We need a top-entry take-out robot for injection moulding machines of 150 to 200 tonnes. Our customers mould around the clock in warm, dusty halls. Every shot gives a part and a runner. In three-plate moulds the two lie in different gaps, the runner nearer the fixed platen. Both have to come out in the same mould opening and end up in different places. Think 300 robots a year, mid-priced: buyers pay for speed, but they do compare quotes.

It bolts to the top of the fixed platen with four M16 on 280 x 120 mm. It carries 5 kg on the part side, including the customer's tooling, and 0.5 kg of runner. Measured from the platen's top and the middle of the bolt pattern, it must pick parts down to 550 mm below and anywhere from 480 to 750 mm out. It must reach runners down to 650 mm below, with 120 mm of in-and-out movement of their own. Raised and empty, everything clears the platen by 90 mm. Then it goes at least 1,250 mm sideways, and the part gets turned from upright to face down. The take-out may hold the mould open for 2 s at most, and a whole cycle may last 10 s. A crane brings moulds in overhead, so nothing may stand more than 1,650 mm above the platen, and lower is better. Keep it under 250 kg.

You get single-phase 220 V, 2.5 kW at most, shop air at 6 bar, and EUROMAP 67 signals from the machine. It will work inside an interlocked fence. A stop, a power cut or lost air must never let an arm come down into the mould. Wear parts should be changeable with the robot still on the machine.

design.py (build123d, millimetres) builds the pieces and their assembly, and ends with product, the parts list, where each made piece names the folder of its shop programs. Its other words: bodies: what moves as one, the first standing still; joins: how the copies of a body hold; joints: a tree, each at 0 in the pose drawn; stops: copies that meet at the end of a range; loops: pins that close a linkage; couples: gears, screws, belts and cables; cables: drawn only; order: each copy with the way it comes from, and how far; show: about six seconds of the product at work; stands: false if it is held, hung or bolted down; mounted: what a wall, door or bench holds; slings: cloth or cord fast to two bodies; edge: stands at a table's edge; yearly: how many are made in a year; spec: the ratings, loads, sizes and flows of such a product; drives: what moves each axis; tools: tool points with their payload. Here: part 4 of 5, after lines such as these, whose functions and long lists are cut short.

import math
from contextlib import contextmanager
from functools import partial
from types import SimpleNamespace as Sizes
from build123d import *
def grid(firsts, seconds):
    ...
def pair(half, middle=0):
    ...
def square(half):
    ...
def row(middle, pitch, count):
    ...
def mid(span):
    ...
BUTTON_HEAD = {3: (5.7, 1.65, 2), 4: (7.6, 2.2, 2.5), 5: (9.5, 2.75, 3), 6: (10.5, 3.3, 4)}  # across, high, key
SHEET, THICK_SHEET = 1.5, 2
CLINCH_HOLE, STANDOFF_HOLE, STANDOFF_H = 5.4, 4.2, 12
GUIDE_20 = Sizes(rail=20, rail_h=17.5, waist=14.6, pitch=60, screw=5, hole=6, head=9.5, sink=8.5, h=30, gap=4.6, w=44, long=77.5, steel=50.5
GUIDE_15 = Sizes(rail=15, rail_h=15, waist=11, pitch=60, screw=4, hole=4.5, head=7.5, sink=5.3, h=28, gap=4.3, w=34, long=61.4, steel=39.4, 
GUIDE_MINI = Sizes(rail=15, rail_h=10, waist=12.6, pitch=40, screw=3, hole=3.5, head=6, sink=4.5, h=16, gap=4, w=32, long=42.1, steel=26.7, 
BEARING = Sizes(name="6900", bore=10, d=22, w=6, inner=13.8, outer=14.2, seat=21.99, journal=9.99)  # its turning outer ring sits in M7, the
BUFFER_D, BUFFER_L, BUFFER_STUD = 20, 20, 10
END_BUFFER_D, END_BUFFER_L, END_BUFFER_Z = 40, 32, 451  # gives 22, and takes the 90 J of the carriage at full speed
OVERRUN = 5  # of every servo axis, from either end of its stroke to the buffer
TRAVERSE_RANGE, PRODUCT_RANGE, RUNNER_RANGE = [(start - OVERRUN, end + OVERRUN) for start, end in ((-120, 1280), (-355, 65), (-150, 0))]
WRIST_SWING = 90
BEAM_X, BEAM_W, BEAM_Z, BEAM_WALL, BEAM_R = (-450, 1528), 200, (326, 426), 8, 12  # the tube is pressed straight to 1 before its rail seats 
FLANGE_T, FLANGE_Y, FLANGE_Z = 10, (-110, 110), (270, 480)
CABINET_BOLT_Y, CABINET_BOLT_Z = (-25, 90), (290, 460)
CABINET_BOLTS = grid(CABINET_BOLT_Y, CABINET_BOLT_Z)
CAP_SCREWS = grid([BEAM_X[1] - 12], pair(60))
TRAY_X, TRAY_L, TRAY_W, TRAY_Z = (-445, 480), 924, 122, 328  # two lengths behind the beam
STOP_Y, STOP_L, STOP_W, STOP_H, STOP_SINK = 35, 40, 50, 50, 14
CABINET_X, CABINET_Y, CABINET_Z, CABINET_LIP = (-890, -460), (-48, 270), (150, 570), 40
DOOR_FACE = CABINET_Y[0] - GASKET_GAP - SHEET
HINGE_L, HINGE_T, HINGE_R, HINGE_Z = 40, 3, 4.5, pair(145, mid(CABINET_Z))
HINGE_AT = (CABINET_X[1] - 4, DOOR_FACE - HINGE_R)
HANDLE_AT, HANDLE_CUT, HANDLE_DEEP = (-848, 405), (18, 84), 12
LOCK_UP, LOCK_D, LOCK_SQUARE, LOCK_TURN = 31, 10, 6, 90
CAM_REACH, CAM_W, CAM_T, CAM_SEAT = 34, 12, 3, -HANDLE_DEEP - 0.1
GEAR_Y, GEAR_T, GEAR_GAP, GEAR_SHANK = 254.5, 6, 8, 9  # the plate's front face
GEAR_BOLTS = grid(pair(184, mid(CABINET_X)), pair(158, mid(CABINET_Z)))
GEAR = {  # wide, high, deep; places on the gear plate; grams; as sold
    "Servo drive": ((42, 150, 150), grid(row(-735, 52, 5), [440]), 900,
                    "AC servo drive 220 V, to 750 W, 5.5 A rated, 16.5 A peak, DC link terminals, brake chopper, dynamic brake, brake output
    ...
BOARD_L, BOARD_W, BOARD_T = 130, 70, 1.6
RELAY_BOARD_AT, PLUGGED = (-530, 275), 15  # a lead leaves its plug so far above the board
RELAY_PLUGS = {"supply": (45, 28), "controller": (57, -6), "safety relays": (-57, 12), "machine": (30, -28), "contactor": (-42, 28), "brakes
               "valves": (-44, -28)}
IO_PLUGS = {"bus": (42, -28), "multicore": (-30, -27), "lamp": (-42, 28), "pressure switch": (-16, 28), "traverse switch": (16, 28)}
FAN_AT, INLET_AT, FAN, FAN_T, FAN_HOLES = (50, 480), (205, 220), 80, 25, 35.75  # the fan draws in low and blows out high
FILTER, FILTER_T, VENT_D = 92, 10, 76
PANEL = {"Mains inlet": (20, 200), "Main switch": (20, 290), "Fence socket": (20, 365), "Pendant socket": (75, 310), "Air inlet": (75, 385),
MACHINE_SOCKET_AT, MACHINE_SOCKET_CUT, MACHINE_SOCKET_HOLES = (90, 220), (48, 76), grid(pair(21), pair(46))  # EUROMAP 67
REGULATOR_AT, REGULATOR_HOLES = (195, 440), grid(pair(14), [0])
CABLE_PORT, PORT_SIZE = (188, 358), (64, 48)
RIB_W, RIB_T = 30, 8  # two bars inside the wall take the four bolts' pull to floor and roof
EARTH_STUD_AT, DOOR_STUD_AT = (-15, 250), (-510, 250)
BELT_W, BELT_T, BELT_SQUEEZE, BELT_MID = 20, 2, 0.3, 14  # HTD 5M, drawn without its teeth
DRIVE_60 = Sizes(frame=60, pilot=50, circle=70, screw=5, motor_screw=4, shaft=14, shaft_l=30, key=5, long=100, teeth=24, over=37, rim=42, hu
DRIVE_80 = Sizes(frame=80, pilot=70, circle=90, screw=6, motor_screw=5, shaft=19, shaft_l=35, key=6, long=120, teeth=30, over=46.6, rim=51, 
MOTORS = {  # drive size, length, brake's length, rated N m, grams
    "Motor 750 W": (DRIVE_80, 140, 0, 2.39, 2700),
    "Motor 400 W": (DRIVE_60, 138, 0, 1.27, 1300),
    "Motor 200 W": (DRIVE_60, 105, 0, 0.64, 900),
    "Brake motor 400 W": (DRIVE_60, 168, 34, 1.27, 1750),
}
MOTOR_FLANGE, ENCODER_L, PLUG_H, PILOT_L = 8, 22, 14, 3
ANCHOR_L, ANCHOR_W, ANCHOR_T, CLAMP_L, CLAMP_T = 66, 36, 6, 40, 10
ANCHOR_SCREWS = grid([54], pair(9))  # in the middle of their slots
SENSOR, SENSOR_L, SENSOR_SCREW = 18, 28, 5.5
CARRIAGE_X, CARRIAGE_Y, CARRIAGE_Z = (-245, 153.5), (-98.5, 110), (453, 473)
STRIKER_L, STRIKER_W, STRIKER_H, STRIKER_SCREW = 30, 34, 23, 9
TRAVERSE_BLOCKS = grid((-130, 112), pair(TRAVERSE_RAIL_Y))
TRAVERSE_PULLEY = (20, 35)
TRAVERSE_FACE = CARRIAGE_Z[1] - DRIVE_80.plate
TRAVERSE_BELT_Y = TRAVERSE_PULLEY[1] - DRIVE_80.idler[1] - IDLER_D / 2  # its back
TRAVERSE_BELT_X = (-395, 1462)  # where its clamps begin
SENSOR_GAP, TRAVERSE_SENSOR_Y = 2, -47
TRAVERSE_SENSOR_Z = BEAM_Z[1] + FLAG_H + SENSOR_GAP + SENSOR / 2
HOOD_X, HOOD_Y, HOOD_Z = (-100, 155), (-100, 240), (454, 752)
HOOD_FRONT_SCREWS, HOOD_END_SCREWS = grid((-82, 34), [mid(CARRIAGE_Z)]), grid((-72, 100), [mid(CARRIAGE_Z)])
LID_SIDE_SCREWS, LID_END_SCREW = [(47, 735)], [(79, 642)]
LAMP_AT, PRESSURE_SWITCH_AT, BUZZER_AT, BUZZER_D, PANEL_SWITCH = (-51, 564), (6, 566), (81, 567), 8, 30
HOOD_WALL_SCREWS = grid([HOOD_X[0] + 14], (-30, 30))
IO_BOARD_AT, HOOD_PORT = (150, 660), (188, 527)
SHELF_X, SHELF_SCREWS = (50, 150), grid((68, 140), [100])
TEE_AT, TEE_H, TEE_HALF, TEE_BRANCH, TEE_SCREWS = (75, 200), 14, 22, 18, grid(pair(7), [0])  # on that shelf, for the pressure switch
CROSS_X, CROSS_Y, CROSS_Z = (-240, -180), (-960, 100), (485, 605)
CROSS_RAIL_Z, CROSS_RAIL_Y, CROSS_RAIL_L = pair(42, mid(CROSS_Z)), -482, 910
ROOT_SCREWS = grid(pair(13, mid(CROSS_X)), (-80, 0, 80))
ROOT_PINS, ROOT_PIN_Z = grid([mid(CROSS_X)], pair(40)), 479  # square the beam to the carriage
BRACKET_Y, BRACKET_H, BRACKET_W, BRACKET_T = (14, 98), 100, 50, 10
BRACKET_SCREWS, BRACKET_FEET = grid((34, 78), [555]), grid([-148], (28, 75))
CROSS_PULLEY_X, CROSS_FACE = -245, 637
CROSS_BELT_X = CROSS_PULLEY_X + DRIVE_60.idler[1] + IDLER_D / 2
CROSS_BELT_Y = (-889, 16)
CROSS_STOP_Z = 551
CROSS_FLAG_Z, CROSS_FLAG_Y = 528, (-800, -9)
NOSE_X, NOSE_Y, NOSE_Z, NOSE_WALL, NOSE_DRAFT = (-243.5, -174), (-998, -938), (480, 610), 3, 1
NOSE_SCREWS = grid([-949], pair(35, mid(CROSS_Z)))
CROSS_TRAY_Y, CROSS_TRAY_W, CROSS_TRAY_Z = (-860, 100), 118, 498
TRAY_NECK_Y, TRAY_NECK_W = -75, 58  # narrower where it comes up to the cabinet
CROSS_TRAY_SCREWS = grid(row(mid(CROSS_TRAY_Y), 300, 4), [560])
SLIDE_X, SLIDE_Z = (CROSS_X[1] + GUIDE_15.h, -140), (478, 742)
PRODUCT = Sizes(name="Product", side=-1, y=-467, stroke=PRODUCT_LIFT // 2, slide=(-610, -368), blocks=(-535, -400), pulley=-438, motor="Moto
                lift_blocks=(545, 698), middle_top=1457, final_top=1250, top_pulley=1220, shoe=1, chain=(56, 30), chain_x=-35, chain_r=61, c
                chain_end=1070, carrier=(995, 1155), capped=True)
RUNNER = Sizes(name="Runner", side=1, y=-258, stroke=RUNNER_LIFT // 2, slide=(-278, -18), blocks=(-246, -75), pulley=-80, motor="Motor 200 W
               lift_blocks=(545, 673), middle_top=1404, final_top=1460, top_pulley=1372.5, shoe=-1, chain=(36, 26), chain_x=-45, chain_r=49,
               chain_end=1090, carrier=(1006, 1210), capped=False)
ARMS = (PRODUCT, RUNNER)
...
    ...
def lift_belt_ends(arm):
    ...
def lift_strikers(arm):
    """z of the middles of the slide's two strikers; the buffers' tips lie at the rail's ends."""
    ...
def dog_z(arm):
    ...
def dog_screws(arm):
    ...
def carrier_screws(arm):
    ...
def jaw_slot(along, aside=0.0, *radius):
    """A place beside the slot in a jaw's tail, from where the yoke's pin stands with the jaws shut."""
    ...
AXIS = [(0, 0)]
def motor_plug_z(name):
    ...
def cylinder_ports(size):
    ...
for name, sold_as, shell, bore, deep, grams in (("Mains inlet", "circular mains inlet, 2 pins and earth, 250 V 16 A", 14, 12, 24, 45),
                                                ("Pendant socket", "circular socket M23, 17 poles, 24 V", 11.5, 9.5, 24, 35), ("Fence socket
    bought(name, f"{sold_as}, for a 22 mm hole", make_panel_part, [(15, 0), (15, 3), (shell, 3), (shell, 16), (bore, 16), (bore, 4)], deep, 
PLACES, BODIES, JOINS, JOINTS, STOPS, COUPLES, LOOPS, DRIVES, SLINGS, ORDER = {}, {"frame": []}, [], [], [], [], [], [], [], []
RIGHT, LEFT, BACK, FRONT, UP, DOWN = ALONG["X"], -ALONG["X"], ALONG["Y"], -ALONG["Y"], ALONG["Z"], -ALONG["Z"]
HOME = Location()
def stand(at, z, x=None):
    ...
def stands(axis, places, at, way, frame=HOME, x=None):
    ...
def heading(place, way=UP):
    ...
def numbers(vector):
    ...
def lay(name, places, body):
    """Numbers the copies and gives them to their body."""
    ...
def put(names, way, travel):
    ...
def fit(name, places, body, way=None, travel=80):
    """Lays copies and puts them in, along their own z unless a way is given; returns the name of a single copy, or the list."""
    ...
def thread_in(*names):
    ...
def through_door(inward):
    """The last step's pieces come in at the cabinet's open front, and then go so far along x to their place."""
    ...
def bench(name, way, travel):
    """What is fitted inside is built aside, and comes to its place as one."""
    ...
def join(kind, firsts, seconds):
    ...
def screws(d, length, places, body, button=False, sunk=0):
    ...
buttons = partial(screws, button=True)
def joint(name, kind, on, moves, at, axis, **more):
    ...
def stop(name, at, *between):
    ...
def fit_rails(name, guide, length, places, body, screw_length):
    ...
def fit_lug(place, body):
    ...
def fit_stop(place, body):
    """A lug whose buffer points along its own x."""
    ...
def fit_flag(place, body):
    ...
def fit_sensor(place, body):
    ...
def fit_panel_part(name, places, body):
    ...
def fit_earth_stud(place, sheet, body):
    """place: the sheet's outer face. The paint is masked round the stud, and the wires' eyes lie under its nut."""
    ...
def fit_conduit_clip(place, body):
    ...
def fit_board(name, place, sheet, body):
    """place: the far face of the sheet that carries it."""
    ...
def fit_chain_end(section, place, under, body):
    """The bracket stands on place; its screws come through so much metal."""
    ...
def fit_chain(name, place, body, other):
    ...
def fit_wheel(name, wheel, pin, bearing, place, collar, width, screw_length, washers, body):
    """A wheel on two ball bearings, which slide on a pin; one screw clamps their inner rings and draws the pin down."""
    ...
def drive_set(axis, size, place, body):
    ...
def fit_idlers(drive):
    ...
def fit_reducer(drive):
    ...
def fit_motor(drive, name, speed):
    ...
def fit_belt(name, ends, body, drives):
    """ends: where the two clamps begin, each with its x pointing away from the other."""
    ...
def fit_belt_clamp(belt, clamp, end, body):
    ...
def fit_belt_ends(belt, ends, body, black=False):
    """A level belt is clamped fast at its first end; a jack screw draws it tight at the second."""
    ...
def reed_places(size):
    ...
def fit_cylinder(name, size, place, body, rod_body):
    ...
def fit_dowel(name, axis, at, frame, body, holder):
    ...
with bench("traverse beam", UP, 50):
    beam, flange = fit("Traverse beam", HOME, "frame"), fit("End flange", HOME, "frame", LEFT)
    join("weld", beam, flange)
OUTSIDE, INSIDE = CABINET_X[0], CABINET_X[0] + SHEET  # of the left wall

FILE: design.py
with bench("cabinet", LEFT, 50):
    shell = fit("Cabinet shell", HOME, "frame")
    join("press", fit("Clinch nut", stands("X", INLET_SCREWS + MACHINE_SOCKET_SCREWS, INSIDE, 1), "frame", travel=10), shell)
    fit_earth_stud(stand((OUTSIDE, *EARTH_STUD_AT), RIGHT), shell, "frame")
    join("weld", fit("Cabinet rib", [Pos(0, y, 0) for y in CABINET_BOLT_Y], "frame", LEFT, 30), shell)
    for place, way in ((Pos(mid(CABINET_X), 0, CABINET_Z[0]), DOWN), (Pos(mid(CABINET_X), 0, CABINET_Z[1]) * Rot(0, 180, 0), UP)):
        join("weld", fit("Cabinet end", place, "frame", way, 60), shell)
    join("snap", fit("Cabinet bush", stand((CABINET_X[1], *CABLE_PORT), RIGHT, BACK), "frame", travel=15), shell)
screws(8, 20, stands("X", CABINET_BOLTS, CABINET_X[1] - SHEET - RIB_T, -1), "frame")
through_door(40)
fit("Regulator", stand((OUTSIDE, *REGULATOR_AT), LEFT, FRONT), "frame", travel=10)
buttons(4, 8, stands("X", REGULATOR_SCREWS, INSIDE, 1), "frame")
with bench("gear plate", FRONT, 340):
    gear_plate = fit("Gear plate", HOME, "frame")
    join("press", fit("Gear spacer", stands("Y", GEAR_BOLTS, GEAR_Y + GEAR_T, 1), "frame", travel=10), gear_plate)
    fit_board("Relay board", stand((RELAY_BOARD_AT[0], GEAR_Y + GEAR_T, RELAY_BOARD_AT[1]), FRONT, UP), gear_plate, "frame")
    for name, (_, places, _, _) in GEAR.items():
        fit(name, stands("Y", places, GEAR_Y, -1, x=RIGHT), "frame", travel=30)
    screws(4, 8, stands("Y", GEAR_SCREWS, GEAR_Y - 2, -1), "frame")
buttons(6, 12, stands("Y", GEAR_BOLTS, CABINET_Y[1], 1), "frame")
fit("Fan", stands("X", [FAN_AT], INSIDE, 1, x=BACK), "frame", travel=30)
fit("Filter", stands("X", [FAN_AT, INLET_AT], OUTSIDE, -1, x=FRONT), "frame", travel=10)
buttons(4, 16, stands("X", FAN_SCREWS + INLET_SCREWS, OUTSIDE - FILTER_T, -1), "frame")
for name, at in PANEL.items():
    fit_panel_part(name, stands("X", [at], OUTSIDE, -1), "frame")
    through_door(-90)
fit("Machine socket", stand((OUTSIDE, *MACHINE_SOCKET_AT), LEFT, FRONT), "frame", travel=30)
buttons(4, 10, stands("X", MACHINE_SOCKET_SCREWS, OUTSIDE - 4, -1), "frame")

with bench("door", FRONT, 50):
    door, handle = fit("Cabinet door", HOME, "door"), stand((HANDLE_AT[0], DOOR_FACE, HANDLE_AT[1]), FRONT, RIGHT)
    join("press", fit("Clinch nut", stands("Y", DOOR_HINGE_SCREWS, DOOR_FACE + SHEET, 1), "door", travel=10), door)
    fit_earth_stud(stand((DOOR_STUD_AT[0], DOOR_FACE, DOOR_STUD_AT[1]), BACK), door, "door")
    gasket = fit("Door gasket", HOME, "door", BACK, 15)
    join("glue", gasket, door)
    lock = handle * Pos(0, LOCK_UP) * Rot(0, 0, -LOCK_TURN)  # unlocked, as the door is hung
    pull = lay("Door handle", handle, "door")
    put(pull + lay("Lock barrel", lock, "door lock"), FRONT, 20)
    join("snap", pull, door)
    fit("Lock cam", lock, "door lock", BACK, 15)
    buttons(4, 8, lock * stand((0, 0, CAM_SEAT - CAM_T), DOWN), "door lock")
    for z in HINGE_Z:
        put(lay("Door leaf", Pos(*HINGE_AT, z), "door") + lay("Wall leaf", Pos(*HINGE_AT, z), "frame"), FRONT, 50)
    buttons(4, 8, stands("Y", DOOR_HINGE_SCREWS, DOOR_FACE - HINGE_T, -1), "door")
buttons(5, 12, stands("X", WALL_HINGE_SCREWS, CABINET_X[1] + HINGE_T, 1), "frame")
ledge = Vector(BEAM_X[0] - FLANGE_T - HINGE_AT[0], HINGE_AT[1] - FLANGE_Y[0])  # the open door leans on the end flange
DOOR_SWING = round(90 + math.degrees(math.asin(HINGE_R / ledge.length) + math.atan(ledge.X / ledge.Y)), 1)
joint("door", "hinge", "frame", "door", (*HINGE_AT, mid(HINGE_Z)), UP, range=[0, DOOR_SWING], holds_by="hand")
joint("door lock", "hinge", "door", "door lock", lock.position, FRONT, range=[0, LOCK_TURN], holds_by=["Lock barrel-1", *pull])
stop("door", 0, gasket, shell)
stop("door", DOOR_SWING, door, flange)

# ---------------------------------------------------------------- carriage and crosswise beam
with bench("carriage", UP, 60):
    carriage = fit("Carriage plate", HOME, "carriage")
    join("press", fit("Root pin", stands("Z", ROOT_PINS, ROOT_PIN_Z - DOWELS["Root pin"][1] / 2, 1), "carriage", travel=15), carriage)
    fit("Riser", HOME, "carriage")
    with bench("crosswise beam", UP, 40):
        fit("Cross beam", HOME, "carriage")
        fit_rails("Cross rail", GUIDE_15, CROSS_RAIL_L, stands("X", grid([CROSS_RAIL_Y], CROSS_RAIL_Z), CROSS_X[1], 1, x=BACK), "carriage", 16)
        root_buffer = fit_stop(stand((CROSS_X[1], ROOT_STOP_Y, CROSS_STOP_Z), RIGHT, FRONT), "carriage")
        for y in CROSS_FLAG_Y:
            fit_flag(stand((CROSS_X[1], y, CROSS_FLAG_Z), RIGHT, BACK), "carriage")
        with bench("cross tray", LEFT, 30):
            fit("Cross tray", HOME, "carriage")
            fit_chain_end(WIDE_CHAIN, stand((CROSS_CHAIN_X, CROSS_ENDS[1], CROSS_TRAY_Z + SHEET), UP, BACK), SHEET, "carriage")
        buttons(5, 10, stands("X", CROSS_TRAY_SCREWS, CROSS_X[0] - SHEET, -1), "carriage")
    screws(8, 30, stands("Z", ROOT_SCREWS, CARRIAGE_Z[0] + 12, -1), "carriage")
    traverse = drive_set("traverse", DRIVE_80, stand((*TRAVERSE_PULLEY, TRAVERSE_FACE), DOWN, RIGHT), "carriage")
    fit_reducer(traverse)
    fit_idlers(traverse)
    strikers = fit("Buffer striker", [Pos(x, STOP_Y, CARRIAGE_Z[0]) for x in STRIKER_X], "carriage", DOWN, 20)
    screws(6, 30, stands("Z", STRIKER_SCREWS, CARRIAGE_Z[0] - STRIKER_H + 6.5, -1), "carriage")
screws(5, 20, stands("Z", block_holes(GUIDE_20, TRAVERSE_BLOCKS), CARRIAGE_Z[1] - 5.5, 1), "carriage")
fit("Root bracket", HOME, "carriage", RIGHT, 20)
screws(8, 20, stands("X", BRACKET_SCREWS, CROSS_X[1] + BRACKET_T, 1), "carriage")
screws(8, 25, stands("Z", BRACKET_FEET, CARRIAGE_Z[1] + BRACKET_T, 1), "carriage")
fit_motor(traverse, "Motor 750 W", 1500)
belt_ends = [stand((x, TRAVERSE_BELT_Y - BELT_T, TRAVERSE_FACE - BELT_MID), BACK, way) for x, way in zip(TRAVERSE_BELT_X, (LEFT, RIGHT))]
fit_belt_ends(fit_belt("Traverse belt", belt_ends, "frame", [traverse]), belt_ends, "frame")
fit("Traverse stop", [Pos(x, STOP_Y, BEAM_Z[1]) for x in STOP_X], "frame")
screws(8, 45, stands("Z", STOP_SCREWS, BEAM_Z[1] + STOP_H - STOP_SINK, 1), "frame")
for x, way, at, striker in zip(STOP_X, (RIGHT, LEFT), TRAVERSE_RANGE, strikers):
    stop("traverse", at, striker, fit("End buffer", stand((x + way.X * STOP_L / 2, STOP_Y, END_BUFFER_Z), way), "frame", travel=20))
fit("Traverse cap", HOME, "frame", RIGHT, 40)
buttons(4, 8, stands("Z", CAP_SCREWS, BEAM_Z[0] - SHEET, -1), "frame")
joint("traverse", "slide", "frame", "carriage", (0, 0, CARRIAGE_Z[0]), RIGHT, range=list(TRAVERSE_RANGE))


# ---------------------------------------------------------------- wrist and gripper
def fit_wrist(frame, body):
    size, pivot = WRIST_CYLINDER, frame * Pos(0, *PIVOT)
    crank, eye_pin = Vector(0, PIVOT[0] + CRANK[0], PIVOT[1] + CRANK[1]), Vector(0, 0, EYE_PIN_Z)
    link_place = frame * stand(eye_pin, RIGHT, crank - eye_pin)
    cylinder = fit_cylinder("Wrist cylinder", size, frame * Pos(0, 0, FORK_Z[1]) * Rot(0, 0, 180), body, "wrist rod")
    eye = fit("Rod eye", frame, "wrist rod", DOWN, 25)  # tightened against the rod's flats, before the fork covers them
    with bench("wrist fork", DOWN, 60):
        fork = fit("Wrist fork", frame, body)
        fit("Nut M5", frame * stand((0, UPRIGHT_STOP_Y, FORK_ROOF), DOWN, RIGHT), body, travel=10)
        upright = fit("Upright stop bolt", frame * stand((0, UPRIGHT_STOP_Y, PIVOT[1] + FLIP_Z[1] + STOP_HEAD), DOWN, RIGHT), body, travel=45)
    with bench("wrist linkage", DOWN, 100):
        link = fit("Wrist link", link_place, "wrist link")
        join("press", fit("Link bush", [link_place * Pos(x, 0, -LINK_T / 2) for x in (0, LINK_L)], "wrist link", travel=15), link)
        flip = fit("Flip block", pivot, "wrist", FRONT, 60)
        for way in (1, -1):
            join("press", fit("Pivot bush", stands("X", AXIS, way * FLIP_W / 2, way, pivot), "wrist", travel=15), flip)
        fit_dowel("Crank pin", "X", CRANK, pivot, "wrist", flip)
        join("press", fit("Tool pin", stands("Y", TOOL_PINS, FLIP_FACE + 7, -1, pivot), "wrist", travel=15), flip)
    fit_dowel("Eye pin", "X", (0, EYE_PIN_Z), frame, "wrist rod", eye)
    fit_dowel("Pivot pin", "X", PIVOT, frame, body, fork)
    with bench("wrist stop", BACK, 20):
        fit("Wrist stop", frame, body)
        level = fit("Level stop bolt", frame * stand((0, PIVOT[0] - FLIP_Z[0] + STOP_HEAD, LEVEL_STOP_Z), FRONT, RIGHT), body, travel=15)
        fit("Nut M5", frame * stand((0, WRIST_STOP_Y[1], LEVEL_STOP_Z), BACK, RIGHT), body, travel=10)
    buttons(5, 30, stands("Y", WRIST_STOP_SCREWS, WRIST_STOP_Y[1], 1, frame), body)
    fit("Tool plate", pivot, "wrist", FRONT, 20)
    screws(5, 12, stands("Y", TOOL_SCREWS, FLIP_FACE - TOOL_PLATE_T + 5.5, -1, pivot), "wrist")
    fit("Arm foot", frame, body, UP, 20)
    screws(5, 100, stands("Z", square(size.holes), ARM_FOOT_Z[1] - 5.5, 1, frame), body)
    with bench("couplings", RIGHT, 30):
        fit("Coupling bracket", frame, body)
        for x, colour in zip(COUPLING_X, ("Orange", "Blue", "Blue", "Black")):
            coupling = fit("Coupling", frame * Pos(x, 0, COUPLING_Z), body, DOWN, 30)
            join("press", fit(f"{colour} plug", frame * Pos(x, 0, COUPLING_Z - COUPLING_L), body, DOWN, 20), coupling)  # it latches in the coupling
    screws(4, 12, stands("X", COUPLING_SCREWS, ARM_FOOT / 2 + 5, 1, frame), body)
    joint("wrist", "hinge", body, "wrist", pivot.position, RIGHT, range=[0, WRIST_SWING])
    joint("wrist rod", "slide", body, "wrist rod", (frame * Pos(eye_pin)).position, DOWN, range=[0, size.stroke - WRIST_SPARE])
    joint("wrist link", "hinge", "wrist rod", "wrist link", (frame * Pos(eye_pin)).position, RIGHT)
    LOOPS.append({"between": ["wrist link", "wrist"], "at": numbers((frame * Pos(crank)).position), "axis": numbers(RIGHT)})
    stop("wrist", 0, flip, upright)
    stop("wrist", WRIST_SWING, flip, level)
    pull, push = [round(force * abs(CRANK[0]) / 1000, 1) for force in air_forces(size)]  # the pull holds the tool upright; level, where it hangs under the pivot, six tenths of that
    DRIVES.append({"joint": "wrist", "by": cylinder, "rated": pull, "peak": push, "speed": 180})


def fit_gripper(frame, body):
    size, pin_z = GRIP_CYLINDER, JAW_PIVOT_Z + JAW_CAM
    cylinder = fit_cylinder("Grip cylinder", size, frame * Pos(0, 0, GRIPPER_Z[1]), body, "grip")
    yoke = fit("Jaw yoke", frame, "grip", DOWN, 15)  # tightened against the rod's flats, before the body covers them
    housing = fit("Gripper body", frame, body, DOWN, 50)
    for name, turn, way in (("left jaw", 0, LEFT), ("right jaw", 180, RIGHT)):
        place = frame * Pos(0, 0, JAW_PIVOT_Z) * Rot(0, 0, turn)
        fit("Jaw", place, name, way, 40)
        joint(name, "hinge", body, name, place.position, heading(place, BACK))
        along = heading(place, Vector(jaw_slot(1)[0], 0, jaw_slot(1)[1] - JAW_CAM))
        LOOPS.append({"between": [name, "grip"], "type": "slot", "at": numbers((frame * Pos(0, 0, pin_z)).position), "along": numbers(along), "axis": numbers(BACK)})
    fit_dowel("Yoke pin", "Y", (0, pin_z), frame, "grip", yoke)
    fit_dowel("Jaw pin", "Y", (0, JAW_PIVOT_Z), frame, body, housing)
    fit("Gripper neck", frame, body, UP, 20)
    screws(4, 90, stands("Z", square(size.holes), BAR_Z[0] - 39, 1, frame), body)
    fit("Gripper bar", frame, body, UP, 20)
    screws(5, 30, stands("Z", NECK_SCREWS, BAR_Z[1] - 8, 1, frame), body)
    fit("Arm foot", frame * Rot(0, 0, 180), body, UP, 20)
    screws(5, 25, stands("Z", square(WRIST_CYLINDER.holes), ARM_FOOT_Z[1] - 5.5, 1, frame), body)
    joint("grip", "slide", body, "grip", (frame * Pos(0, 0, pin_z)).position, DOWN, range=[0, size.stroke])
    pull, push = air_forces(size)  # the pull shuts the jaws
    DRIVES.append({"joint": "grip", "by": cylinder, "rated": pull, "peak": push, "speed": 150})


def air_forces(size):
    """A cylinder's pull and push."""
    return [round(AIR_BAR / 10 * math.pi * (size.bore**2 - rod**2) / 4) for rod in (size.rod, 0)]


# ---------------------------------------------------------------- slides and arms
def fit_stages(arm, slide, middle, final, strikers):
    """The telescope: middle stage, final stage and the belt that doubles the stroke."""
    name, here, out = arm.name.lower(), Pos(0, arm.y, 0), BACK * arm.side
    stroke = [-OVERRUN, arm.stroke + OVERRUN]
    turn, over = Rot(0 if arm.side > 0 else 180, 0, 0), Rot(180 if arm.side > 0 else 0, 0, 0)
    fit(f"{arm.name} middle stage", here, middle)
    fit_rails("Lift rail", GUIDE_15, LIFT_RAIL_L, [stand((MIDDLE_X[0], arm.y, LIFT_RAIL_Z), LEFT, UP)], middle, 16)
    fit("Guide block", [stand((MIDDLE_X[0], arm.y, z), LEFT, UP) for z in arm.lift_blocks], slide, UP, LIFT_RAIL_L + 50)
    for z, way, at, striker in zip(STAGE_STOP_Z, (UP, DOWN), stroke, strikers):
        stop(f"{name} lift", at, fit_stop(stand((MIDDLE_X[0], arm.y, z), LEFT, way), middle), striker)
    fit("Mini block", [stand((ARM_X, arm.y, z), out, UP) for z in FINAL_BLOCKS], middle, -out, 50)
    screws(3, 6, stands("Y", FINAL_BLOCK_SCREWS, arm.y + arm.side * (MIDDLE_HALF - 3), arm.side), middle)
    drop_stop = fit("Drop stop", Pos(ARM_X, arm_y(arm, MIDDLE_HALF - MIDDLE_WALL), mid(DROP_STOP_Z)) * over, middle, -out, 50)
    buttons(5, 16, stands("Y", DROP_STOP_SCREWS, arm_y(arm, MIDDLE_HALF), arm.side), middle)
    with bench(f"{name} final stage", UP, arm.middle_top - FINAL_BOTTOM + 10):
        fit(f"{arm.name} final stage", here, final)
        fit_rails("Final rail", GUIDE_MINI, FINAL_RAIL_L, [stand((ARM_X, arm.y, FINAL_RAIL_Z), out, UP)], final, 10)
        with bench(f"{name} drop dog", out, 20):
            dog = Pos(ARM_X, arm.y, dog_z(arm)) * Rot(0, 0, 0 if arm.side > 0 else 180)
            fit("Drop dog", dog, final)
            buffers = fit("Slim buffer", stands("Z", grid(DOG_BUFFERS, [DOG_T / 2]), -DOG_L / 2, -1, dog), final, travel=BUFFER_STUD + 2)
        screws(4, 12, stands("Y", dog_screws(arm), arm_y(arm, DOG_T - DOG_SINK), arm.side), final)
    stop(f"{name} final", stroke[1], buffers[0], drop_stop)
    for z, way in ((MIDDLE_BOTTOM - STAGE_CAP_T / 2, DOWN), (arm.middle_top + STAGE_CAP_T / 2, UP))[:1 + arm.capped]:
        fit("Stage cap", Pos(0, arm.y, z) * turn, middle, out, 70)
        screws(3, 12, stands("Z", in_arm(arm, STAGE_CAP_SCREWS), z + way.Z * STAGE_CAP_T / 2, way.Z, here), middle)
    lower, upper = [stand((MIDDLE_X[0], arm_y(arm, DOUBLER_V), z), LEFT, UP * arm.shoe) for z in (DOUBLER_BOTTOM, arm.top_pulley)]
    fit("Doubler spacer", lower, middle, travel=10)
    fit("Doubler shoe", upper, middle, travel=10)
    buttons(6, 12, stands("Z", grid(SHOE_SCREWS, [0]), SHOE_T, 1, upper), middle)
    low, high = [fit_wheel(f"{name} {which} doubler", "Doubler pulley", "Doubler pin", BEARING, place * Pos(0, 0, SHOE_T), DOUBLER_COLLAR, 2 * BEARING.w, screw, 2, middle)
                 for which, place, screw in (("lower", lower, 30), ("upper", upper, 25))]
    belt = lay(f"{arm.name} doubling belt", here, middle)[0]
    thread_in(belt)
    grips = []
    for grip, place, body in (("Fixed grip", Pos(0, arm.y, FIXED_GRIP_Z) * turn, slide), ("Moving grip", Pos(0, arm.y, MOVING_GRIP_Z) * over, final)):
        fit("Keeper", place, body, LEFT, 30)
        grips.append(fit(grip, place, body, heading(place, BACK), 20))
        screws(4, 20, stands("Y", GRIP_SCREWS, GRIP_V + GRIP_T, 1, place), body)
    screws(4, 35, stands("X", grid([GRIP_V + GRIP_T / 2], pair(GRIP_BOLT)), DOUBLER_X - 8, -1, place), final)
    COUPLES.append({"follows": f"{name} lower doubler", "drive": f"{name} lift", "between": [low, grips[0]], "belt": belt})
    COUPLES.append({"follows": f"{name} upper doubler", "drive": f"{name} lower doubler", "between": [high, low], "belt": belt})
    COUPLES.append({"follows": f"{name} final", "drive": f"{name} lower doubler", "between": [grips[1], low], "belt": belt})
    joint(f"{name} lift", "slide", slide, middle, (MIDDLE_X[0], arm.y, mid(arm.lift_blocks)), DOWN, range=stroke)
    joint(f"{name} final", "slide", middle, final, (ARM_X, arm.y, mid(FINAL_BLOCKS)), DOWN, range=stroke)


def fit_lift(arm, slide, middle):
    """The belt along the middle stage, its drive on the slide, and the catch that holds the arm up when the air fails."""
    name, out, back = arm.name.lower(), BACK * arm.side, SLIDE_X[0]
    ends = [stand((ARM_X, arm_y(arm, MIDDLE_HALF + ANCHOR_T), z), out, way) for z, way in zip(lift_belt_ends(arm), (DOWN, UP))]
    drive = drive_set(f"{name} lift", DRIVE_60, stand((LIFT_FACE, arm_y(arm, LIFT_V), LIFT_Z), RIGHT, UP * arm.side), slide)
    fit("Belt anchor", ends, middle, travel=10)
    screws(5, 12, [p for end in ends for p in stands("Z", ANCHOR_SCREWS, 0, 1, end)], middle)
    with bench(f"{name} lift drive", RIGHT, 150):
        fit("Lift drive plate", drive.place, slide)
        fit_reducer(drive)
        fit_idlers(drive)
    screws(6, 16, stands("X", [(arm_y(arm, v), LIFT_Z + u) for v, u in LIFT_FEET], back + 6.5, -1), slide)
    fit_motor(drive, "Brake motor 400 W", 1200)
    belt = fit_belt(f"{arm.name} lift belt", ends, middle, [drive])
    for clamp, end in zip(("Catch clamp", "Belt clamp"), ends):
        fit_belt_clamp(belt, clamp, end, middle)
    screws(5, 45, ends[arm.capped] * stand((LIFT_CLAMP_IN + STAGE_CAP_T, 0, BELT_T + CLAMP_T / 2), RIGHT), middle)  # the jack screw
    with bench(f"{name} catch", RIGHT, 80):
        nose = stand((ARM_X, arm_y(arm, CATCH_V[1]), CATCH_Z), -out, LEFT)
        fit("Catch bracket", Pos(0, arm_y(arm, mid(CATCH_V)), 0), slide)
        catch = lay("Catch cylinder", nose, slide) + lay("Catch rod", nose, f"{name} catch")
        put(catch, out, 30)
        fit("Elbow", nose * stand((CATCH.d / 2, 0, -CATCH.port), RIGHT, BACK * -arm.side), slide, travel=8)
        join("press", fit("Reed switch", nose * Pos(-CATCH.groove, 0, -CATCH.switch), slide, out, CATCH.long), catch[0])  # tells that the rod is out
    screws(5, 16, stands("X", grid([arm_y(arm, mid(CATCH_V))], CATCH_SCREWS), back + 5.5, -1), slide)
    fit("Home switch", stand((ARM_X, arm_y(arm, CATCH_V[1]), HOME_Z), out, RIGHT), slide, travel=HOME_REACH + 3)
    joint(f"{name} catch", "slide", slide, f"{name} catch", nose.position, -out, range=[0, CATCH.stroke])
    DRIVES.append({"joint": f"{name} catch", "by": catch, "rated": CATCH.spring, "peak": air_forces(CATCH)[0] - CATCH.spring, "speed": 150})


def fit_arm_chain(arm, slide, final):
    here, out, (inner, outer) = Pos(0, arm.y, 0), BACK * arm.side, chain_arm_v(arm)
    fit(f"{arm.name} chain arm", Pos(0, arm_y(arm, mid((inner, outer))), SLIDE_Z[1]), slide, UP, 20)
    screws(5, 30, stands("Z", grid(CHAIN_ARM_SCREWS, [arm_y(arm, mid((inner, outer)))]), SLIDE_Z[1] + CHAIN_ARM_H, 1), slide)
    fit(f"{arm.name} chain carrier", here, final, -out, 40)
    buttons(4, 6, stands("Y", carrier_screws(arm), arm_y(arm, -FINAL_D - THICK_SHEET), -arm.side), final)
    fit_chain_end(arm.chain, stand((arm.chain_x, arm_y(arm, inner), CHAIN_ARM_Z - arm.chain_drop), -out, UP), CHAIN_ARM_T, slide)
    fit_chain_end(arm.chain, stand((arm.chain_x, arm_y(arm, -FINAL_D), arm.chain_end), out, UP), THICK_SHEET, final)
    fit_chain(f"{arm.name} chain", here * across("X", arm.chain_x).location, slide, final)


def fit_arm(arm, fit_hand):
    """A slide with both its drives and its arm; returns the crosswise drive, with the slide's plate and lug."""
    name, out, (back, front) = arm.name.lower(), BACK * arm.side, SLIDE_X
    slide, middle, final = f"{name} slide", f"{name} middle stage", f"{name} final stage"
    drive = drive_set(f"{name} cross", DRIVE_60, stand((CROSS_PULLEY_X, arm.pulley, CROSS_FACE), DOWN, BACK), slide)
    drive.plate = fit(f"{arm.name} slide", Pos(0, arm.y, 0), slide)
    fit("Cross drive plate", drive.place, slide, LEFT, 20)
    screws(6, 20, stands("X", grid([arm.pulley + y for y in CROSS_PLATE_SCREWS], [CROSS_FACE + DRIVE_60.plate / 2]), front - 6.5, 1), slide)
    strikers = fit("Lift striker", [stand((front, arm.y, z), UP, FRONT) for z in lift_strikers(arm)], slide, RIGHT, 20)
    screws(4, 16, stands("X", grid(pair(BRIDGE_SCREW, arm.y), lift_strikers(arm)), back + 4.5, -1), slide)
    fit("Guide block", stands("X", grid(arm.blocks, CROSS_RAIL_Z), CROSS_X[1], 1, x=BACK), slide, LEFT, 20)
    screws(4, 12, stands("X", block_holes(GUIDE_15, grid(arm.blocks, CROSS_RAIL_Z)), front - 4.5, 1), slide)
    fit_sensor(stand((SLIDE_SENSOR_AT[0], arm.slide[arm.side > 0], SLIDE_SENSOR_AT[1]), out, UP), slide)
    with bench(f"{name} stages", RIGHT, 40):
        fit_stages(arm, slide, middle, final, strikers)
    screws(4, 12, stands("X", block_holes(GUIDE_15, grid([arm.y], arm.lift_blocks)), back + 4.5, -1), slide)
    drive.lug = fit_lug(stand((back, arm.lug, CROSS_STOP_Z), LEFT, BACK), slide)
    screws(4, 30, stands("X", grid([arm_y(arm, GRIP_V + GRIP_T / 2)], pair(GRIP_BOLT, FIXED_GRIP_Z)), MIDDLE_X[0] - 5.5, 1), slide)
    fit_lift(arm, slide, middle)
    fit_reducer(drive)
    fit_idlers(drive)
    fit_motor(drive, arm.motor, 1000)
    with bench(f"{name} hand", DOWN, 50):
        fit_hand(hand_frame(arm), final)
    buttons(5, 16, stands("Y", grid([ARM_X], FOOT_SCREWS_Z), arm_y(arm, -FINAL_D), -arm.side), final)
    fit_arm_chain(arm, slide, final)
    return drive


with bench("runner arm", FRONT, -CROSS_Y[0] + 50):
    runner = fit_arm(RUNNER, fit_gripper)
    fit_conduit_clip(stand((ARM_CLIP_X, arm_y(RUNNER, chain_arm_v(RUNNER)[1]), CHAIN_ARM_Z), BACK, UP), "runner slide")
    fit("Hose bracket", HOME, "runner slide", LEFT, 20)
    buttons(5, 10, stands("X", HOSE_BRACKET_SCREWS, SLIDE_X[0] - THICK_SHEET, -1), "runner slide")
    fit("Pillar", stands("X", [PILLAR_AT], SLIDE_X[1], 1), "runner slide", travel=10)
    fit("Runner cover", HOME, "runner slide", BACK, 20)
    buttons(4, 8, stands("X", [PILLAR_AT], RUNNER_COVER_X, 1), "runner slide")
    buttons(4, 10, stands("Y", RUNNER_COVER_SCREWS, arm_y(RUNNER, LIFT_OUTER_V + SHEET), 1), "runner slide")
with bench("product arm", FRONT, PRODUCT.y - CROSS_Y[0] + 150):
    product_arm = fit_arm(PRODUCT, fit_wrist)
    between = fit("Slim buffer", stand((mid(SLIDE_X), PRODUCT.slide[1], LIFT_Z), BACK), "product slide", travel=20)
    with bench("valve shelf", UP, 20):
        fit("Valve shelf", HOME, "product slide")
        fit_chain_end(WIDE_CHAIN, stand((CROSS_CHAIN_X, CROSS_ENDS[0], SHELF_TOP), UP, BACK), VALVE_SHELF_T, "product slide")
        fit_conduit_clip(stand((*SHELF_CLIP_AT, SHELF_TOP), UP, BACK), "product slide")
        fit("Valve manifold", Pos(*VALVES_AT, SHELF_TOP), "product slide")
        fit("Ejector", Pos(*EJECTOR_AT, SHELF_TOP), "product slide")
        screws(4, 25, stands("Z", VALVE_SCREWS, SHELF_TOP + 20, 1), "product slide")
    screws(6, 20, stands("Z", VALVE_SHELF_SCREWS, SHELF_TOP, 1), "product slide")
    with bench("valve box", UP, 120):
        box = fit("Valve box", HOME, "product slide")
        join("weld", box, [fit("Valve box cheek", Pos(0, y, 0), "product slide", way, 20) for y, way in ((BOX_Y[0], FRONT), (BOX_Y[1] - SHEET, BACK))])
    for y, way in zip(BOX_Y, (-1, 1)):
        buttons(4, 8, stands("Y", BOX_SCREWS, y, way), "product slide")
    fit("Cover spacer", stands("Y", PRODUCT_COVER_SCREWS, arm_y(PRODUCT, LIFT_OUTER_V), -1), "product slide", travel=10)
    fit("Brow spacer", stand((BROW_SCREW_X, COVER_Y + SHEET + BROW_SPACER, CHAIN_ARM_Z), FRONT), "product slide", travel=10)
    cover = fit("Product cover", HOME, "product slide", FRONT, 130)
    join("snap", fit("Vacuum switch", stands("X", VACUUM_SWITCHES, COVER_X[2], 1, x=BACK), "product slide", travel=SWITCH_DEEP + 4), cover)
    buttons(4, 30, stands("Y", [*PRODUCT_COVER_SCREWS, (BROW_SCREW_X, CHAIN_ARM_Z)], COVER_Y, -1), "product slide")
tip_buffer = fit_stop(stand((CROSS_X[1], TIP_STOP_Y, CROSS_STOP_Z), RIGHT, BACK), "carriage")
belt_ends = [stand((CROSS_BELT_X + BELT_T, y, CROSS_FACE - BELT_MID), LEFT, way) for y, way in zip(CROSS_BELT_Y, (FRONT, BACK))]
fit_belt_ends(fit_belt("Cross belt", belt_ends, "carriage", [product_arm, runner]), belt_ends, "carriage", black=True)
fit("Cross cap", HOME, "carriage", FRONT, 40)
buttons(4, 10, stands("X", NOSE_SCREWS, NOSE_X[0] + (NOSE_Y[1] - NOSE_SCREWS[0][0] - BUTTON_HEAD[4][0] / 2) * math.tan(math.radians(NOSE_DRAFT)), -1), "carriage")
fit_chain("Cross chain", across("X", CROSS_CHAIN_X).location, "product slide", "carriage")
# The slides share their rails and stop on each other, before the hands or their hoses can meet.
joint("product cross", "slide", "carriage", "product slide", (CROSS_X[1], mid(PRODUCT.blocks), mid(CROSS_Z)), BACK, range=list(PRODUCT_RANGE))
joint("runner cross", "slide", "carriage", "runner slide", (CROSS_X[1], mid(RUNNER.blocks), mid(CROSS_Z)), BACK, range=list(RUNNER_RANGE), after={"product cross": PRODUCT_RANGE[1] + RUNNER_RANGE[0]})
stop("product cross", PRODUCT_RANGE[0], product_arm.lug, tip_buffer)
stop("product cross", PRODUCT_RANGE[1], between, runner.plate)
stop("runner cross", RUNNER_RANGE[0], runner.plate, between)
stop("runner cross", RUNNER_RANGE[1], runner.lug, root_buffer)

# ---------------------------------------------------------------- hood
fit_sensor(stand((CARRIAGE_X[1], TRAVERSE_SENSOR_Y, TRAVERSE_SENSOR_Z), RIGHT, BACK), "carriage")
with bench("chain shelf", UP, 30):
    fit("Chain shelf", HOME, "carriage")
    fit_chain_end(WIDE_CHAIN, Pos(TRAVERSE_ENDS[0], TRAVERSE_CHAIN_Y, CHAIN_SHELF_Z), THICK_SHEET, "carriage")
    fit("Hose tee", Pos(*TEE_AT, CHAIN_SHELF_Z), "carriage", travel=20)
    buttons(4, 6, stands("Z", shifted(TEE_SCREWS, TEE_AT), CHAIN_SHELF_Z - THICK_SHEET, -1), "carriage")
screws(5, 10, stands("Z", SHELF_SCREWS, CARRIAGE_Z[1] + THICK_SHEET, 1), "carriage")
with bench("hood wall", UP, 30):
    wall = fit("Hood wall", HOME, "carriage")
    fit_board("Carriage board", stand((HOOD_X[0], *IO_BOARD_AT), RIGHT, BACK), wall, "carriage")
    join("snap", fit("Hood bush", stand((HOOD_X[0], *HOOD_PORT), LEFT, BACK), "carriage", travel=15), wall)
screws(5, 10, stands("Z", HOOD_WALL_SCREWS, CARRIAGE_Z[1] + THICK_SHEET, 1), "carriage")
with bench("hood", RIGHT, 280):
    hood = fit("Hood", HOME, "carriage")
    for axis, places, at, way in (("Y", LID_SIDE_SCREWS, HOOD_Y[0] + SHEET, 1), ("Y", LID_SIDE_SCREWS, HOOD_Y[1] - SHEET, -1), ("X", LID_END_SCREW, HOOD_X[1] - SHEET, -1)):
        join("press", fit("Clinch nut", stands(axis, places, at, way), "carriage", travel=10), hood)
    fit_panel_part("Lamp", stands("X", [LAMP_AT], HOOD_X[1], 1), "carriage")
    join("snap", fit("Pressure switch", stands("X", [PRESSURE_SWITCH_AT], HOOD_X[1], 1, x=BACK), "carriage", travel=30), hood)
buttons(4, 8, stands("Y", HOOD_FRONT_SCREWS, HOOD_Y[0], -1), "carriage")
buttons(4, 8, stands("X", HOOD_END_SCREWS, HOOD_X[1], 1), "carriage")
fit_chain("Traverse chain", across("Y", TRAVERSE_CHAIN_Y).location, "carriage", "frame")

with bench("lid", UP, 140):
    lid = fit("Lid", HOME, "carriage")
    join("weld", lid, [fit("Lid cheek", Pos(0, y, 0), "carriage", way, 20) for y, way in ((HOOD_Y[0] - SHEET, FRONT), (HOOD_Y[1], BACK))])
for axis, places, at, way in (("Y", LID_SIDE_SCREWS, HOOD_Y[0] - SHEET, -1), ("Y", LID_SIDE_SCREWS, HOOD_Y[1] + SHEET, 1), ("X", LID_END_SCREW, HOOD_X[1] + SHEET, 1)):
    buttons(4, 8, stands(axis, places, at, way), "carriage")


# 220 V AC 11 A: mains inlet, lockable main switch, breaker C16, filter, contactor, then the five drives.
# 310 V DC: the five drives' links are joined, so that one axis's braking feeds the others, and what is left goes into the braking resistor.
# Earth: from the inlet to a stud of its own, and on to the door, the traverse beam and the drives; each motor cable takes it to its slide.
# 24 V DC 6.5 A: from the power supply behind the filter, to the controller, the fan, the safety relays, the relay board (fused 2 A; contactor,
# both brakes at 0.3 A, torque-off inputs and valves) and the carriage board (fused 1 A).
# Each motor is fed by its own drive through one hybrid chain cable: 4 x 0.5 mm2 (5.5 A rated on the traverse and 2.8 A on the others, three times that
# for a tenth of a second), encoder pair and brake pair.
# The encoders are absolute, their batteries on the drives, so no axis has to search for home; the flags and home switches check them.
# Stop, on two channels wired straight to the first safety relay: the cabinet's button, the pendant's button and the moulding machine's stop, in series.
# Guard, likewise to the second: the machine's gate and the fence; for teaching at slow speed the pendant's key and enabling switch bridge them.
# Both are reset from the pendant, and only while the contactor's mirror contact is shut. When either drops, its first contacts make the drives brake
# at full torque (the loaded lift stops within 90 at the tool, the traverse within 70), and the stop relay's also stop the machine. After 0.5 s their
# second contacts cut SAFE1 (contactor, brakes, one torque-off channel) and SAFE2 (the other channel, and the valves). On loss of mains the drives short their motors.
# The mould may shut only while each arm is at its home switch and its drive still feels the final stage's weight.
# Mould area free (EUROMAP 67, A3 and C3) is a dry contact of its own on the relay board; it is open while an arm is down over the mould, and without power.
# Without SAFE2 the wrist and both grippers stay as they are and can't be switched, and the catches spring out; the vacuum stays on.
# The carriage board is on the bus cable. It reads the traverse switch and the pressure switch, lights the lamp, and by one multicore reaches the terminals
# of the valve manifold, where the valves, vacuum switches, crosswise and home switches and the reed switches of both hands and both catches are wired.
# Air 5 bar: shut-off and dump valve, filter-regulator, bulkhead, manifold, then the wrist, the ejector, the tool couplings, the sprue gripper and both catches.
CABLES = []
LEAD, BLUE, ORANGE = "black rubber", "#1e96d2 plastic", "#f0501e plastic"
MOTOR_CABLE, LANES, LAYER = 9, row(0, 10, 5), 6


def cable(d, finish, *legs):
    """A leg is a body and its corners; a corner is rounded to its fourth number, or to a little over three diameters."""
    corners = [(body, Vector(*c[:3]), c[3] if len(c) > 3 else 3.2 * d) for body, *places in legs for c in places]
    ways = [(b[1] - a[1]).normalized() for a, b in zip(corners, corners[1:])]
    points = [(*corners[0][:2], ways[0])]
    for (body, at, radius), before, after in zip(corners[1:], ways, ways[1:]):
        back = radius * math.tan(math.radians(before.get_angle(after)) / 2)
        for point, way in ((at - before * back, before), (at + after * back, after)):
            if (point - points[-1][1]).dot(way) > 1:
                points.append((body, point, way))
    points.append((*corners[-1][:2], ways[-1]))
    CABLES.append({"d": d, "finish": finish, "through": [[body, [round(v, 1) for v in at], numbers(way)] for body, at, way in points]})


def terminal(name, end, k=0, aside=0):
    """The front of a cabinet unit's upper (1) or lower (-1) plug."""
    (_, high, deep), places = GEAR[name][:2]
    return (places[k][0] + aside, GEAR_Y - deep, places[k][1] + end * (high / 2 - 14))


def relay_plug(name):
    along, aside = RELAY_PLUGS[name]
    return (RELAY_BOARD_AT[0] - aside, GEAR_Y + GEAR_T - STANDOFF_H - BOARD_T - PLUGGED, RELAY_BOARD_AT[1] + along)


def io_plug(name, x):
    """A plug of the carriage board, and the corner at x in front of it."""
    (y, z), = shifted([IO_PLUGS[name]], IO_BOARD_AT)
    return [(HOOD_X[0] + STANDOFF_H + BOARD_T + PLUGGED, y, z), (x, y, z)]


def wire(start, end, y, d=4):
    """In the cabinet, forward to the depth y and across."""
    cable(d, LEAD, ("frame", start, (start[0], y, start[2]), (end[0], y, end[2]), end))


def wall_wire(at, deep, x, y, end, d=5, finish=LEAD):
    """From a part in the cabinet's left wall."""
    cable(d, finish, ("frame", (CABINET_X[0] + deep, *at), (x, *at), (end[0], y, end[2]), end))


def traverse_way(lane, layer):
    """From the cabinet's port, along the tray and through the chain into the hood; layer 1 is the outer one."""
    (start, high), *_, (bend, top, r), (_, low, _), (end, _) = TRAVERSE_CHAIN
    y, out = TRAVERSE_CHAIN_Y + lane, layer * LAYER
    return [("frame", (TRAY_X[0] + 20, y, low - out), (TRAY_X[0] + 120, y, low - out - 9), (end - 120, y, low - out - 9), (end - 20, y, low - out), (bend + out, y, low - out, r + out), (bend + out, y, top + out - 2, r + out - 1)),
            ("carriage", (start + 60, y, high + out - 6), (start + 30, y, high + out))]


def cross_way(lane, layer):
    """From the hood's port, round the beam's root, along its tray and through the chain into the valve box."""
    (start, high), (crest, _, crest_r), (bend, top, top_r), (_, low, r), (end, _) = CROSS_CHAIN
    x, y, z, out = CROSS_CHAIN_X - lane, TRAVERSE_CHAIN_Y + lane, TRAVERSE_CHAIN[0][1] + layer * LAYER, layer * LAYER
    neck = CROSS_X[0] - TRAY_NECK_W / 2 - lane
    return [("carriage", (HOOD_X[0] - 20, y, z), (neck, y, z, 80 + lane), (neck, CROSS_Y[1] - 60, low - 8 + out), (neck, TRAY_NECK_Y - 40, low - 8 + out, 90), (x, TRAY_NECK_Y - 190, low - 8 + out, 90),
             (x, end + 140, low - 8 + out), (x, end + 20, low - out), (x, bend - out, low - out, r + out),
             (x, bend - out, top + 0.8 * out, top_r + out)), ("product slide", (x, crest, high + out, crest_r), (x, start - 12, high + out))]


def arm_way(arm, lane, layer, entry, inside):
    """Up through an arm's chain, in at the final stage's upper slot and out at the lower; inside is its place in the tube."""
    (moving, fixed), name, x, out = chain_legs(arm), arm.name.lower(), arm.chain_x + lane, 4.5 * layer
    up, down, slot, lying = arm_y(arm, fixed + out), arm_y(arm, moving - out), arm_y(arm, -29.5), (ARM_X + inside[0], arm_y(arm, inside[1]))
    start = LIFT_CHAIN_START - arm.chain_drop
    return [(f"{name} slide", (min(x, -33), up, start - arm.hose_dip), (min(x, -33), up, start + 2), (x, up, start + 50)),
            (f"{name} final stage", (x, up, arm.chain_top + out, arm.chain_r + out), (x, down, arm.chain_top + out, arm.chain_r + out), (x, down, arm.chain_end - 25), (-56, slot, HOSE_IN_Z + entry + 12),
             (lying[0], slot, HOSE_IN_Z + entry - 14), (*lying, HOSE_IN_Z - 100), (*lying, HOSE_OUT_Z + 12), (lying[0], arm_y(arm, -FINAL_D - 24), HOSE_OUT_Z - 20))]


def reed_leads(arm, size, foot, way, fork):
    """Two cores each, from where a cable forks to both reed switches of a cylinder, on its face toward that way in y."""
    hand = hand_frame(arm).position
    for x, z in [(x, core) for x, middle in reed_places(size) for core in pair(1, foot + middle)]:
        cable(1.5, LEAD, (f"{arm.name.lower()} final stage", fork, (hand.X + way * x, fork[1], z), (hand.X + way * x, hand.Y + way * (size.side / 2 + 0.5), z)))


def plug(place, motor, reach=0):
    return tuple((place * Pos(0, MOTORS[motor][0].frame / 2 + PLUG_H + reach, motor_plug_z(motor))).position)


def from_drive(k):
    (_, high, _), places = GEAR["Servo drive"][:2]
    (x, z), y = places[k], TRAVERSE_CHAIN_Y + LANES[k]
    return [("frame", (x, y, z - high / 2), (x, y, z - high / 2 - 3 * MOTOR_CABLE - 1, 3 * MOTOR_CABLE), (CABINET_X[1] - 10, y, TRAVERSE_CHAIN[-1][1] - LAYER, 200)), *traverse_way(LANES[k], 1)]


# in the cabinet
SWITCH_BACK = (OUTSIDE + 60, *PANEL["Main switch"])
cable(8, LEAD, ("frame", (OUTSIDE + 24, *PANEL["Mains inlet"]), (-790, *PANEL["Mains inlet"]), (-790, *SWITCH_BACK[1:]), SWITCH_BACK))
cable(6, LEAD, ("frame", SWITCH_BACK, (-800, *SWITCH_BACK[1:]), (-800, 90, 255), (terminal("Breaker", -1)[0], 150, 253), terminal("Breaker", -1)))
wire(terminal("Breaker", 1), terminal("Mains filter", 1), 160, 6)
wire(terminal("Mains filter", -1), terminal("Contactor", -1), 145, 6)
wire(terminal("Mains filter", -1, aside=-10), terminal("Power supply", -1, aside=-30), 120)
wire(terminal("Contactor", 1), terminal("Servo drive", -1, 2, 10), 80, 6)
for k in range(4):
    wire(terminal("Servo drive", -1, k, 4), terminal("Servo drive", -1, k + 1, -4), 80, 6)
    wire(terminal("Servo drive", -1, k, 12), terminal("Servo drive", -1, k + 1, -12), 65, 5)  # the DC link
    wire(terminal("Servo drive", 1, k, 8), terminal("Servo drive", 1, k + 1, -8), 85)  # 24 V and the bus
wire(terminal("Servo drive", 1, 4, 8), terminal("Motion controller", 1, aside=-12), 85)
wire(terminal("Servo drive", -1, 4, 12), terminal("Braking resistor", -1), 70)
wire(terminal("Power supply", 1, aside=20), terminal("Motion controller", -1, aside=-15), 110)
wire(terminal("Power supply", 1, aside=35), relay_plug("supply"), 125)
wire(terminal("Motion controller", -1, aside=15), relay_plug("controller"), 110)
wire(terminal("Servo drive", 1, 4), relay_plug("brakes"), 50)  # these two are looped on with the bus
wire(terminal("Servo drive", 1, 4, -12), relay_plug("torque off"), 40)
wire(terminal("Contactor", -1, aside=12), relay_plug("contactor"), 105)
wire(terminal("Contactor", 1, aside=12), terminal("Safety relay", 1, 0, -4), 115, 3)  # its mirror contact
wire(terminal("Power supply", 1, aside=28), terminal("Safety relay", 1, 0), 105, 3)
wire(terminal("Safety relay", 1, 0, 4), terminal("Safety relay", 1, 1, -4), 110, 3)
wire(terminal("Safety relay", 1, 1), terminal("Motion controller", -1, aside=5), 100, 3)
wire(terminal("Safety relay", -1, 1, 4), relay_plug("safety relays"), 110)
wall_wire(MACHINE_SOCKET_AT, 22, -820, 80, relay_plug("machine"), 6)
wall_wire(PANEL["Pendant socket"], 24, -835, 50, terminal("Motion controller", -1))
wall_wire(PANEL["Stop button"], 47, -825, 90, terminal("Safety relay", -1, 0), 4)
wall_wire(PANEL["Fence socket"], 18, -840, 60, terminal("Safety relay", -1, 1), 4)
for k in range(2):  # stop and guard
    wall_wire(MACHINE_SOCKET_AT, 22, -830, 95 + 5 * k, terminal("Safety relay", -1, k, -4), 4)
    wall_wire(PANEL["Pendant socket"], 24, -820, 70 + 5 * k, terminal("Safety relay", -1, k, 4), 4)
wall_wire((FAN_AT[0] - 20, FAN_AT[1] - 36), FAN_T + SHEET, -840, 40, terminal("Power supply", 1, aside=-20), 3)
EARTH, STUD = "#b5c228 plastic", (CABINET_X[0] + 9, *EARTH_STUD_AT)
cable(4, EARTH, ("frame", (OUTSIDE + 24, PANEL["Mains inlet"][0] - 6, PANEL["Mains inlet"][1]), (-835, 10, 200), (-835, *EARTH_STUD_AT), STUD))
cable(4, EARTH, ("frame", STUD, (-850, *EARTH_STUD_AT), (-580, 40, 250), (DOOR_STUD_AT[0], 40, 190)), ("door", (DOOR_STUD_AT[0], 0, DOOR_STUD_AT[1]), (DOOR_STUD_AT[0], DOOR_FACE + 9, DOOR_STUD_AT[1])))
cable(4, EARTH, ("frame", STUD, (-850, *EARTH_STUD_AT), (-520, *CABINET_BOLTS[0]), (CABINET_X[1] - SHEET - RIB_T - 8, *CABINET_BOLTS[0])))
wall_wire(EARTH_STUD_AT, 9, -850, 40, terminal("Servo drive", -1, 0, -12), 4, EARTH)

# to the five motors; both of the runner's go over in the slit conduit, whose arch is 875 long for the 770 between its clips when the slides are farthest apart
CONDUIT_START = (*SHELF_CLIP_AT, SHELF_TOP + CLIP_AXIS)
CONDUIT_END = (ARM_CLIP_X, arm_y(RUNNER, chain_arm_v(RUNNER)[1] + CLIP_AXIS), SLIDE_Z[1])
CONDUIT = [("product slide", (CONDUIT_START[0], -400, CONDUIT_START[2], 80), (-300, -185, 765, 80), (-300, -212, 900, 150), (-285, -225, 1012, 80)),
           ("runner slide", (-165, -178, 1000, 80)), ("runner slide", (-112, -150, 880, 120), (*CONDUIT_END[:2], 810, 80))]
product_lift, runner_lift = [stand((LIFT_FACE, arm_y(arm, LIFT_V), LIFT_Z), RIGHT, UP * arm.side) for arm in ARMS]
cable(MOTOR_CABLE, LEAD, *from_drive(0), ("carriage", (88, 168, 531), (88, -50, 620), plug(traverse.place, "Motor 750 W", 43), plug(traverse.place, "Motor 750 W")))
cable(MOTOR_CABLE, LEAD, *from_drive(4), *cross_way(LANES[4], 1), ("product slide", (-342, -455, 776), plug(product_lift, "Brake motor 400 W", 66), plug(product_lift, "Brake motor 400 W")))
cable(MOTOR_CABLE, LEAD, *from_drive(1), *cross_way(LANES[1], 1),
      ("product slide", (-312, -528, 776), (-280, -503, 812), (-146, -520, 812), plug(product_arm.place, PRODUCT.motor, 55), plug(product_arm.place, PRODUCT.motor)))
for k, side, down, place, motor, reach in ((2, 5, [(-112, -150, 880, 50)], runner.place, RUNNER.motor, 80),
                                           (3, -5, [(-168, -185, 790, 50), (-200, -282, 765), (-200, -282, LIFT_Z)], runner_lift, "Brake motor 400 W", 78)):
    cable(MOTOR_CABLE, LEAD, *from_drive(k), *cross_way(LANES[k], 1), ("product slide", (CONDUIT_START[0] + side, -520, CONDUIT_START[2])), *CONDUIT[:2],
          ("runner slide", *down, plug(place, motor, reach), plug(place, motor)))

# bus, switches and air as far as the valves
cable(6, LEAD, ("frame", (-542, 178, 390), (-505, 178, 390), (-480, 178, 355.5)), *traverse_way(-10, -1), ("carriage", (-30, 178, 519), *io_plug("bus", -30)[::-1]))
wire(relay_plug("valves"), terminal("Motion controller", -1, aside=22), 90, 3)  # SAFE2 joins the bus cable here
OUTLET, TEE = (OUTSIDE - 20, REGULATOR_AT[0] - 32, REGULATOR_AT[1]), Vector(*TEE_AT, CHAIN_SHELF_Z + TEE_H)
cable(8, BLUE, ("frame", OUTLET, (OUTLET[0], 125, OUTLET[2]), (OUTSIDE - 70, 75, 420), (OUTSIDE - 70, *PANEL["Air inlet"]), (OUTSIDE - 30, *PANEL["Air inlet"])))
cable(8, BLUE, ("frame", (OUTSIDE + 24, *PANEL["Air inlet"]), (-825, *PANEL["Air inlet"]), (-760, 20, 350), (-500, 20, 350), (-495, 200, 355.5)), *traverse_way(12, -1),
      ("carriage", tuple(TEE + RIGHT * TEE_HALF)))
cable(8, BLUE, ("carriage", tuple(TEE + LEFT * TEE_HALF), (-50, TEE.Y, TEE.Z)), *cross_way(12, -1), ("product slide", (-334, -514, 760, 24), (-300, -514, 760), (-270, -514, 760)))
cable(6, LEAD, ("carriage", *io_plug("multicore", -45), (-45, 176, 519)), *cross_way(-12, -1), ("product slide", (-310, -520, 764, 19), (-290, -535, 790), (-273, -535, 790)))
cable(4, LEAD, ("carriage", *io_plug("lamp", -40), (100, 110, 620), (95, *LAMP_AT), (HOOD_X[1] - 42, *LAMP_AT)))
cable(4, LEAD, ("carriage", *io_plug("pressure switch", -40), (105, 120, 600), (105, *PRESSURE_SWITCH_AT), (HOOD_X[1] - SWITCH_DEEP, *PRESSURE_SWITCH_AT)))
cable(3, LEAD, ("carriage", *io_plug("traverse switch", -40), (80, 130, 560), (100, TRAVERSE_SENSOR_Y, 477.5), (CARRIAGE_X[1] + 2, TRAVERSE_SENSOR_Y, 477), (CARRIAGE_X[1] + 14, TRAVERSE_SENSOR_Y, TRAVERSE_SENSOR_Z + SENSOR / 2 + 1)))
cable(4, BLUE, ("carriage", tuple(TEE + BACK * TEE_BRANCH), (TEE.X, 233, TEE.Z), (TEE.X, 233, 574), (100, 100, 574), (100, 0, 574), (HOOD_X[1] - SWITCH_DEEP, 0, 574)))

# on the product slide and down its arm
VALVE_PORT_X, HAND = VALVES_AT[0] + 42, hand_frame(PRODUCT).position
for k, (finish, lane, layer, inside) in enumerate(((ORANGE, -15, 1, (-6, -30)), (BLUE, -5, 1, (0, -30)), (BLUE, 5, 1, (6, -30)), (LEAD, 15, 1, (6, -22)))):
    top = (HAND.X + COUPLING_X[k], HAND.Y, COUPLING_Z + 24)
    source = (EJECTOR_AT[0] + 10, EJECTOR_AT[1] + 15, 762) if k < 2 else (VALVE_PORT_X, -538 + 3 * k, 760)  # two vacuum lines, and the tool's grip and release
    cable(6, finish, ("product slide", source, (-150, -545, 770 + 7 * k), (-60, -545, 790), (-40, -530, 700)), *arm_way(PRODUCT, lane, layer, 12 - 8 * k, inside),
          ("product final stage", (top[0] - 2, top[1] + 28, 432), (top[0], top[1], 398), top))
cable(6, BLUE, ("product slide", (VALVE_PORT_X, EJECTOR_AT[1], 760), (EJECTOR_AT[0] - 10, EJECTOR_AT[1], 760)))
for k, z in enumerate(cylinder_ports(WRIST_CYLINDER)):
    elbow = (HAND.X - WRIST_CYLINDER.side / 2 - ELBOW_H, HAND.Y - ELBOW_REACH, FORK_Z[1] + z)
    cable(4, LEAD, ("product slide", (VALVE_PORT_X, -530, 768), (-150, -535, 800 + 5 * k), (-65, -535, 795), (-45, -525, 700)), *arm_way(PRODUCT, -14 + 8 * k, -1, -14, (-6 + 6 * k, -22)),
          ("product final stage", (HAND.X - 42, HAND.Y + 32, 384), (elbow[0] - 30 + 8 * k, elbow[1] - 34, 376), (elbow[0], elbow[1] - 34, elbow[2]), elbow))
cable(4, LEAD, ("product slide", (VALVE_PORT_X, -528, 764), (-150, -528, 810), (-70, -528, 800), (-50, -522, 700)), *arm_way(PRODUCT, 8, -1, -14, (0, -14)),
      ("product final stage", (HAND.X - 32, HAND.Y + 36, 380), (HAND.X - 30, HAND.Y + 5, 336), (HAND.X - 30, HAND.Y - 32, 336), (HAND.X - 12, HAND.Y - 32, 336)))
reed_leads(PRODUCT, WRIST_CYLINDER, FORK_Z[1], -1, (HAND.X - 12, HAND.Y - 32, 336))
for at in VACUUM_SWITCHES:
    cable(4, LEAD, ("product slide", (EJECTOR_AT[0] + 8, EJECTOR_AT[1], 795), (-130, -545, 815), (-45, *at), (COVER_X[2] - SWITCH_DEEP, *at)))
    cable(3, LEAD, ("product slide", (VALVES_AT[0] + 30, -530, 796), (-130, -530, 820), (-45, at[0], at[1] + 7), (COVER_X[2] - SWITCH_DEEP, at[0], at[1] + 7)))
CATCH_PORT = (ARM_X - CATCH.d / 2 - ELBOW_H, CATCH_V[1] + CATCH.port, CATCH_Z + ELBOW_REACH)
cable(4, BLUE, ("product slide", (VALVE_PORT_X, -541, 756), (-160, -538, 775), (-135, -560, 790), (-125, -618, 770), (-125, -618, 520), (CATCH_PORT[0], arm_y(PRODUCT, CATCH_PORT[1]), 495), (CATCH_PORT[0], arm_y(PRODUCT, CATCH_PORT[1]), CATCH_PORT[2])))
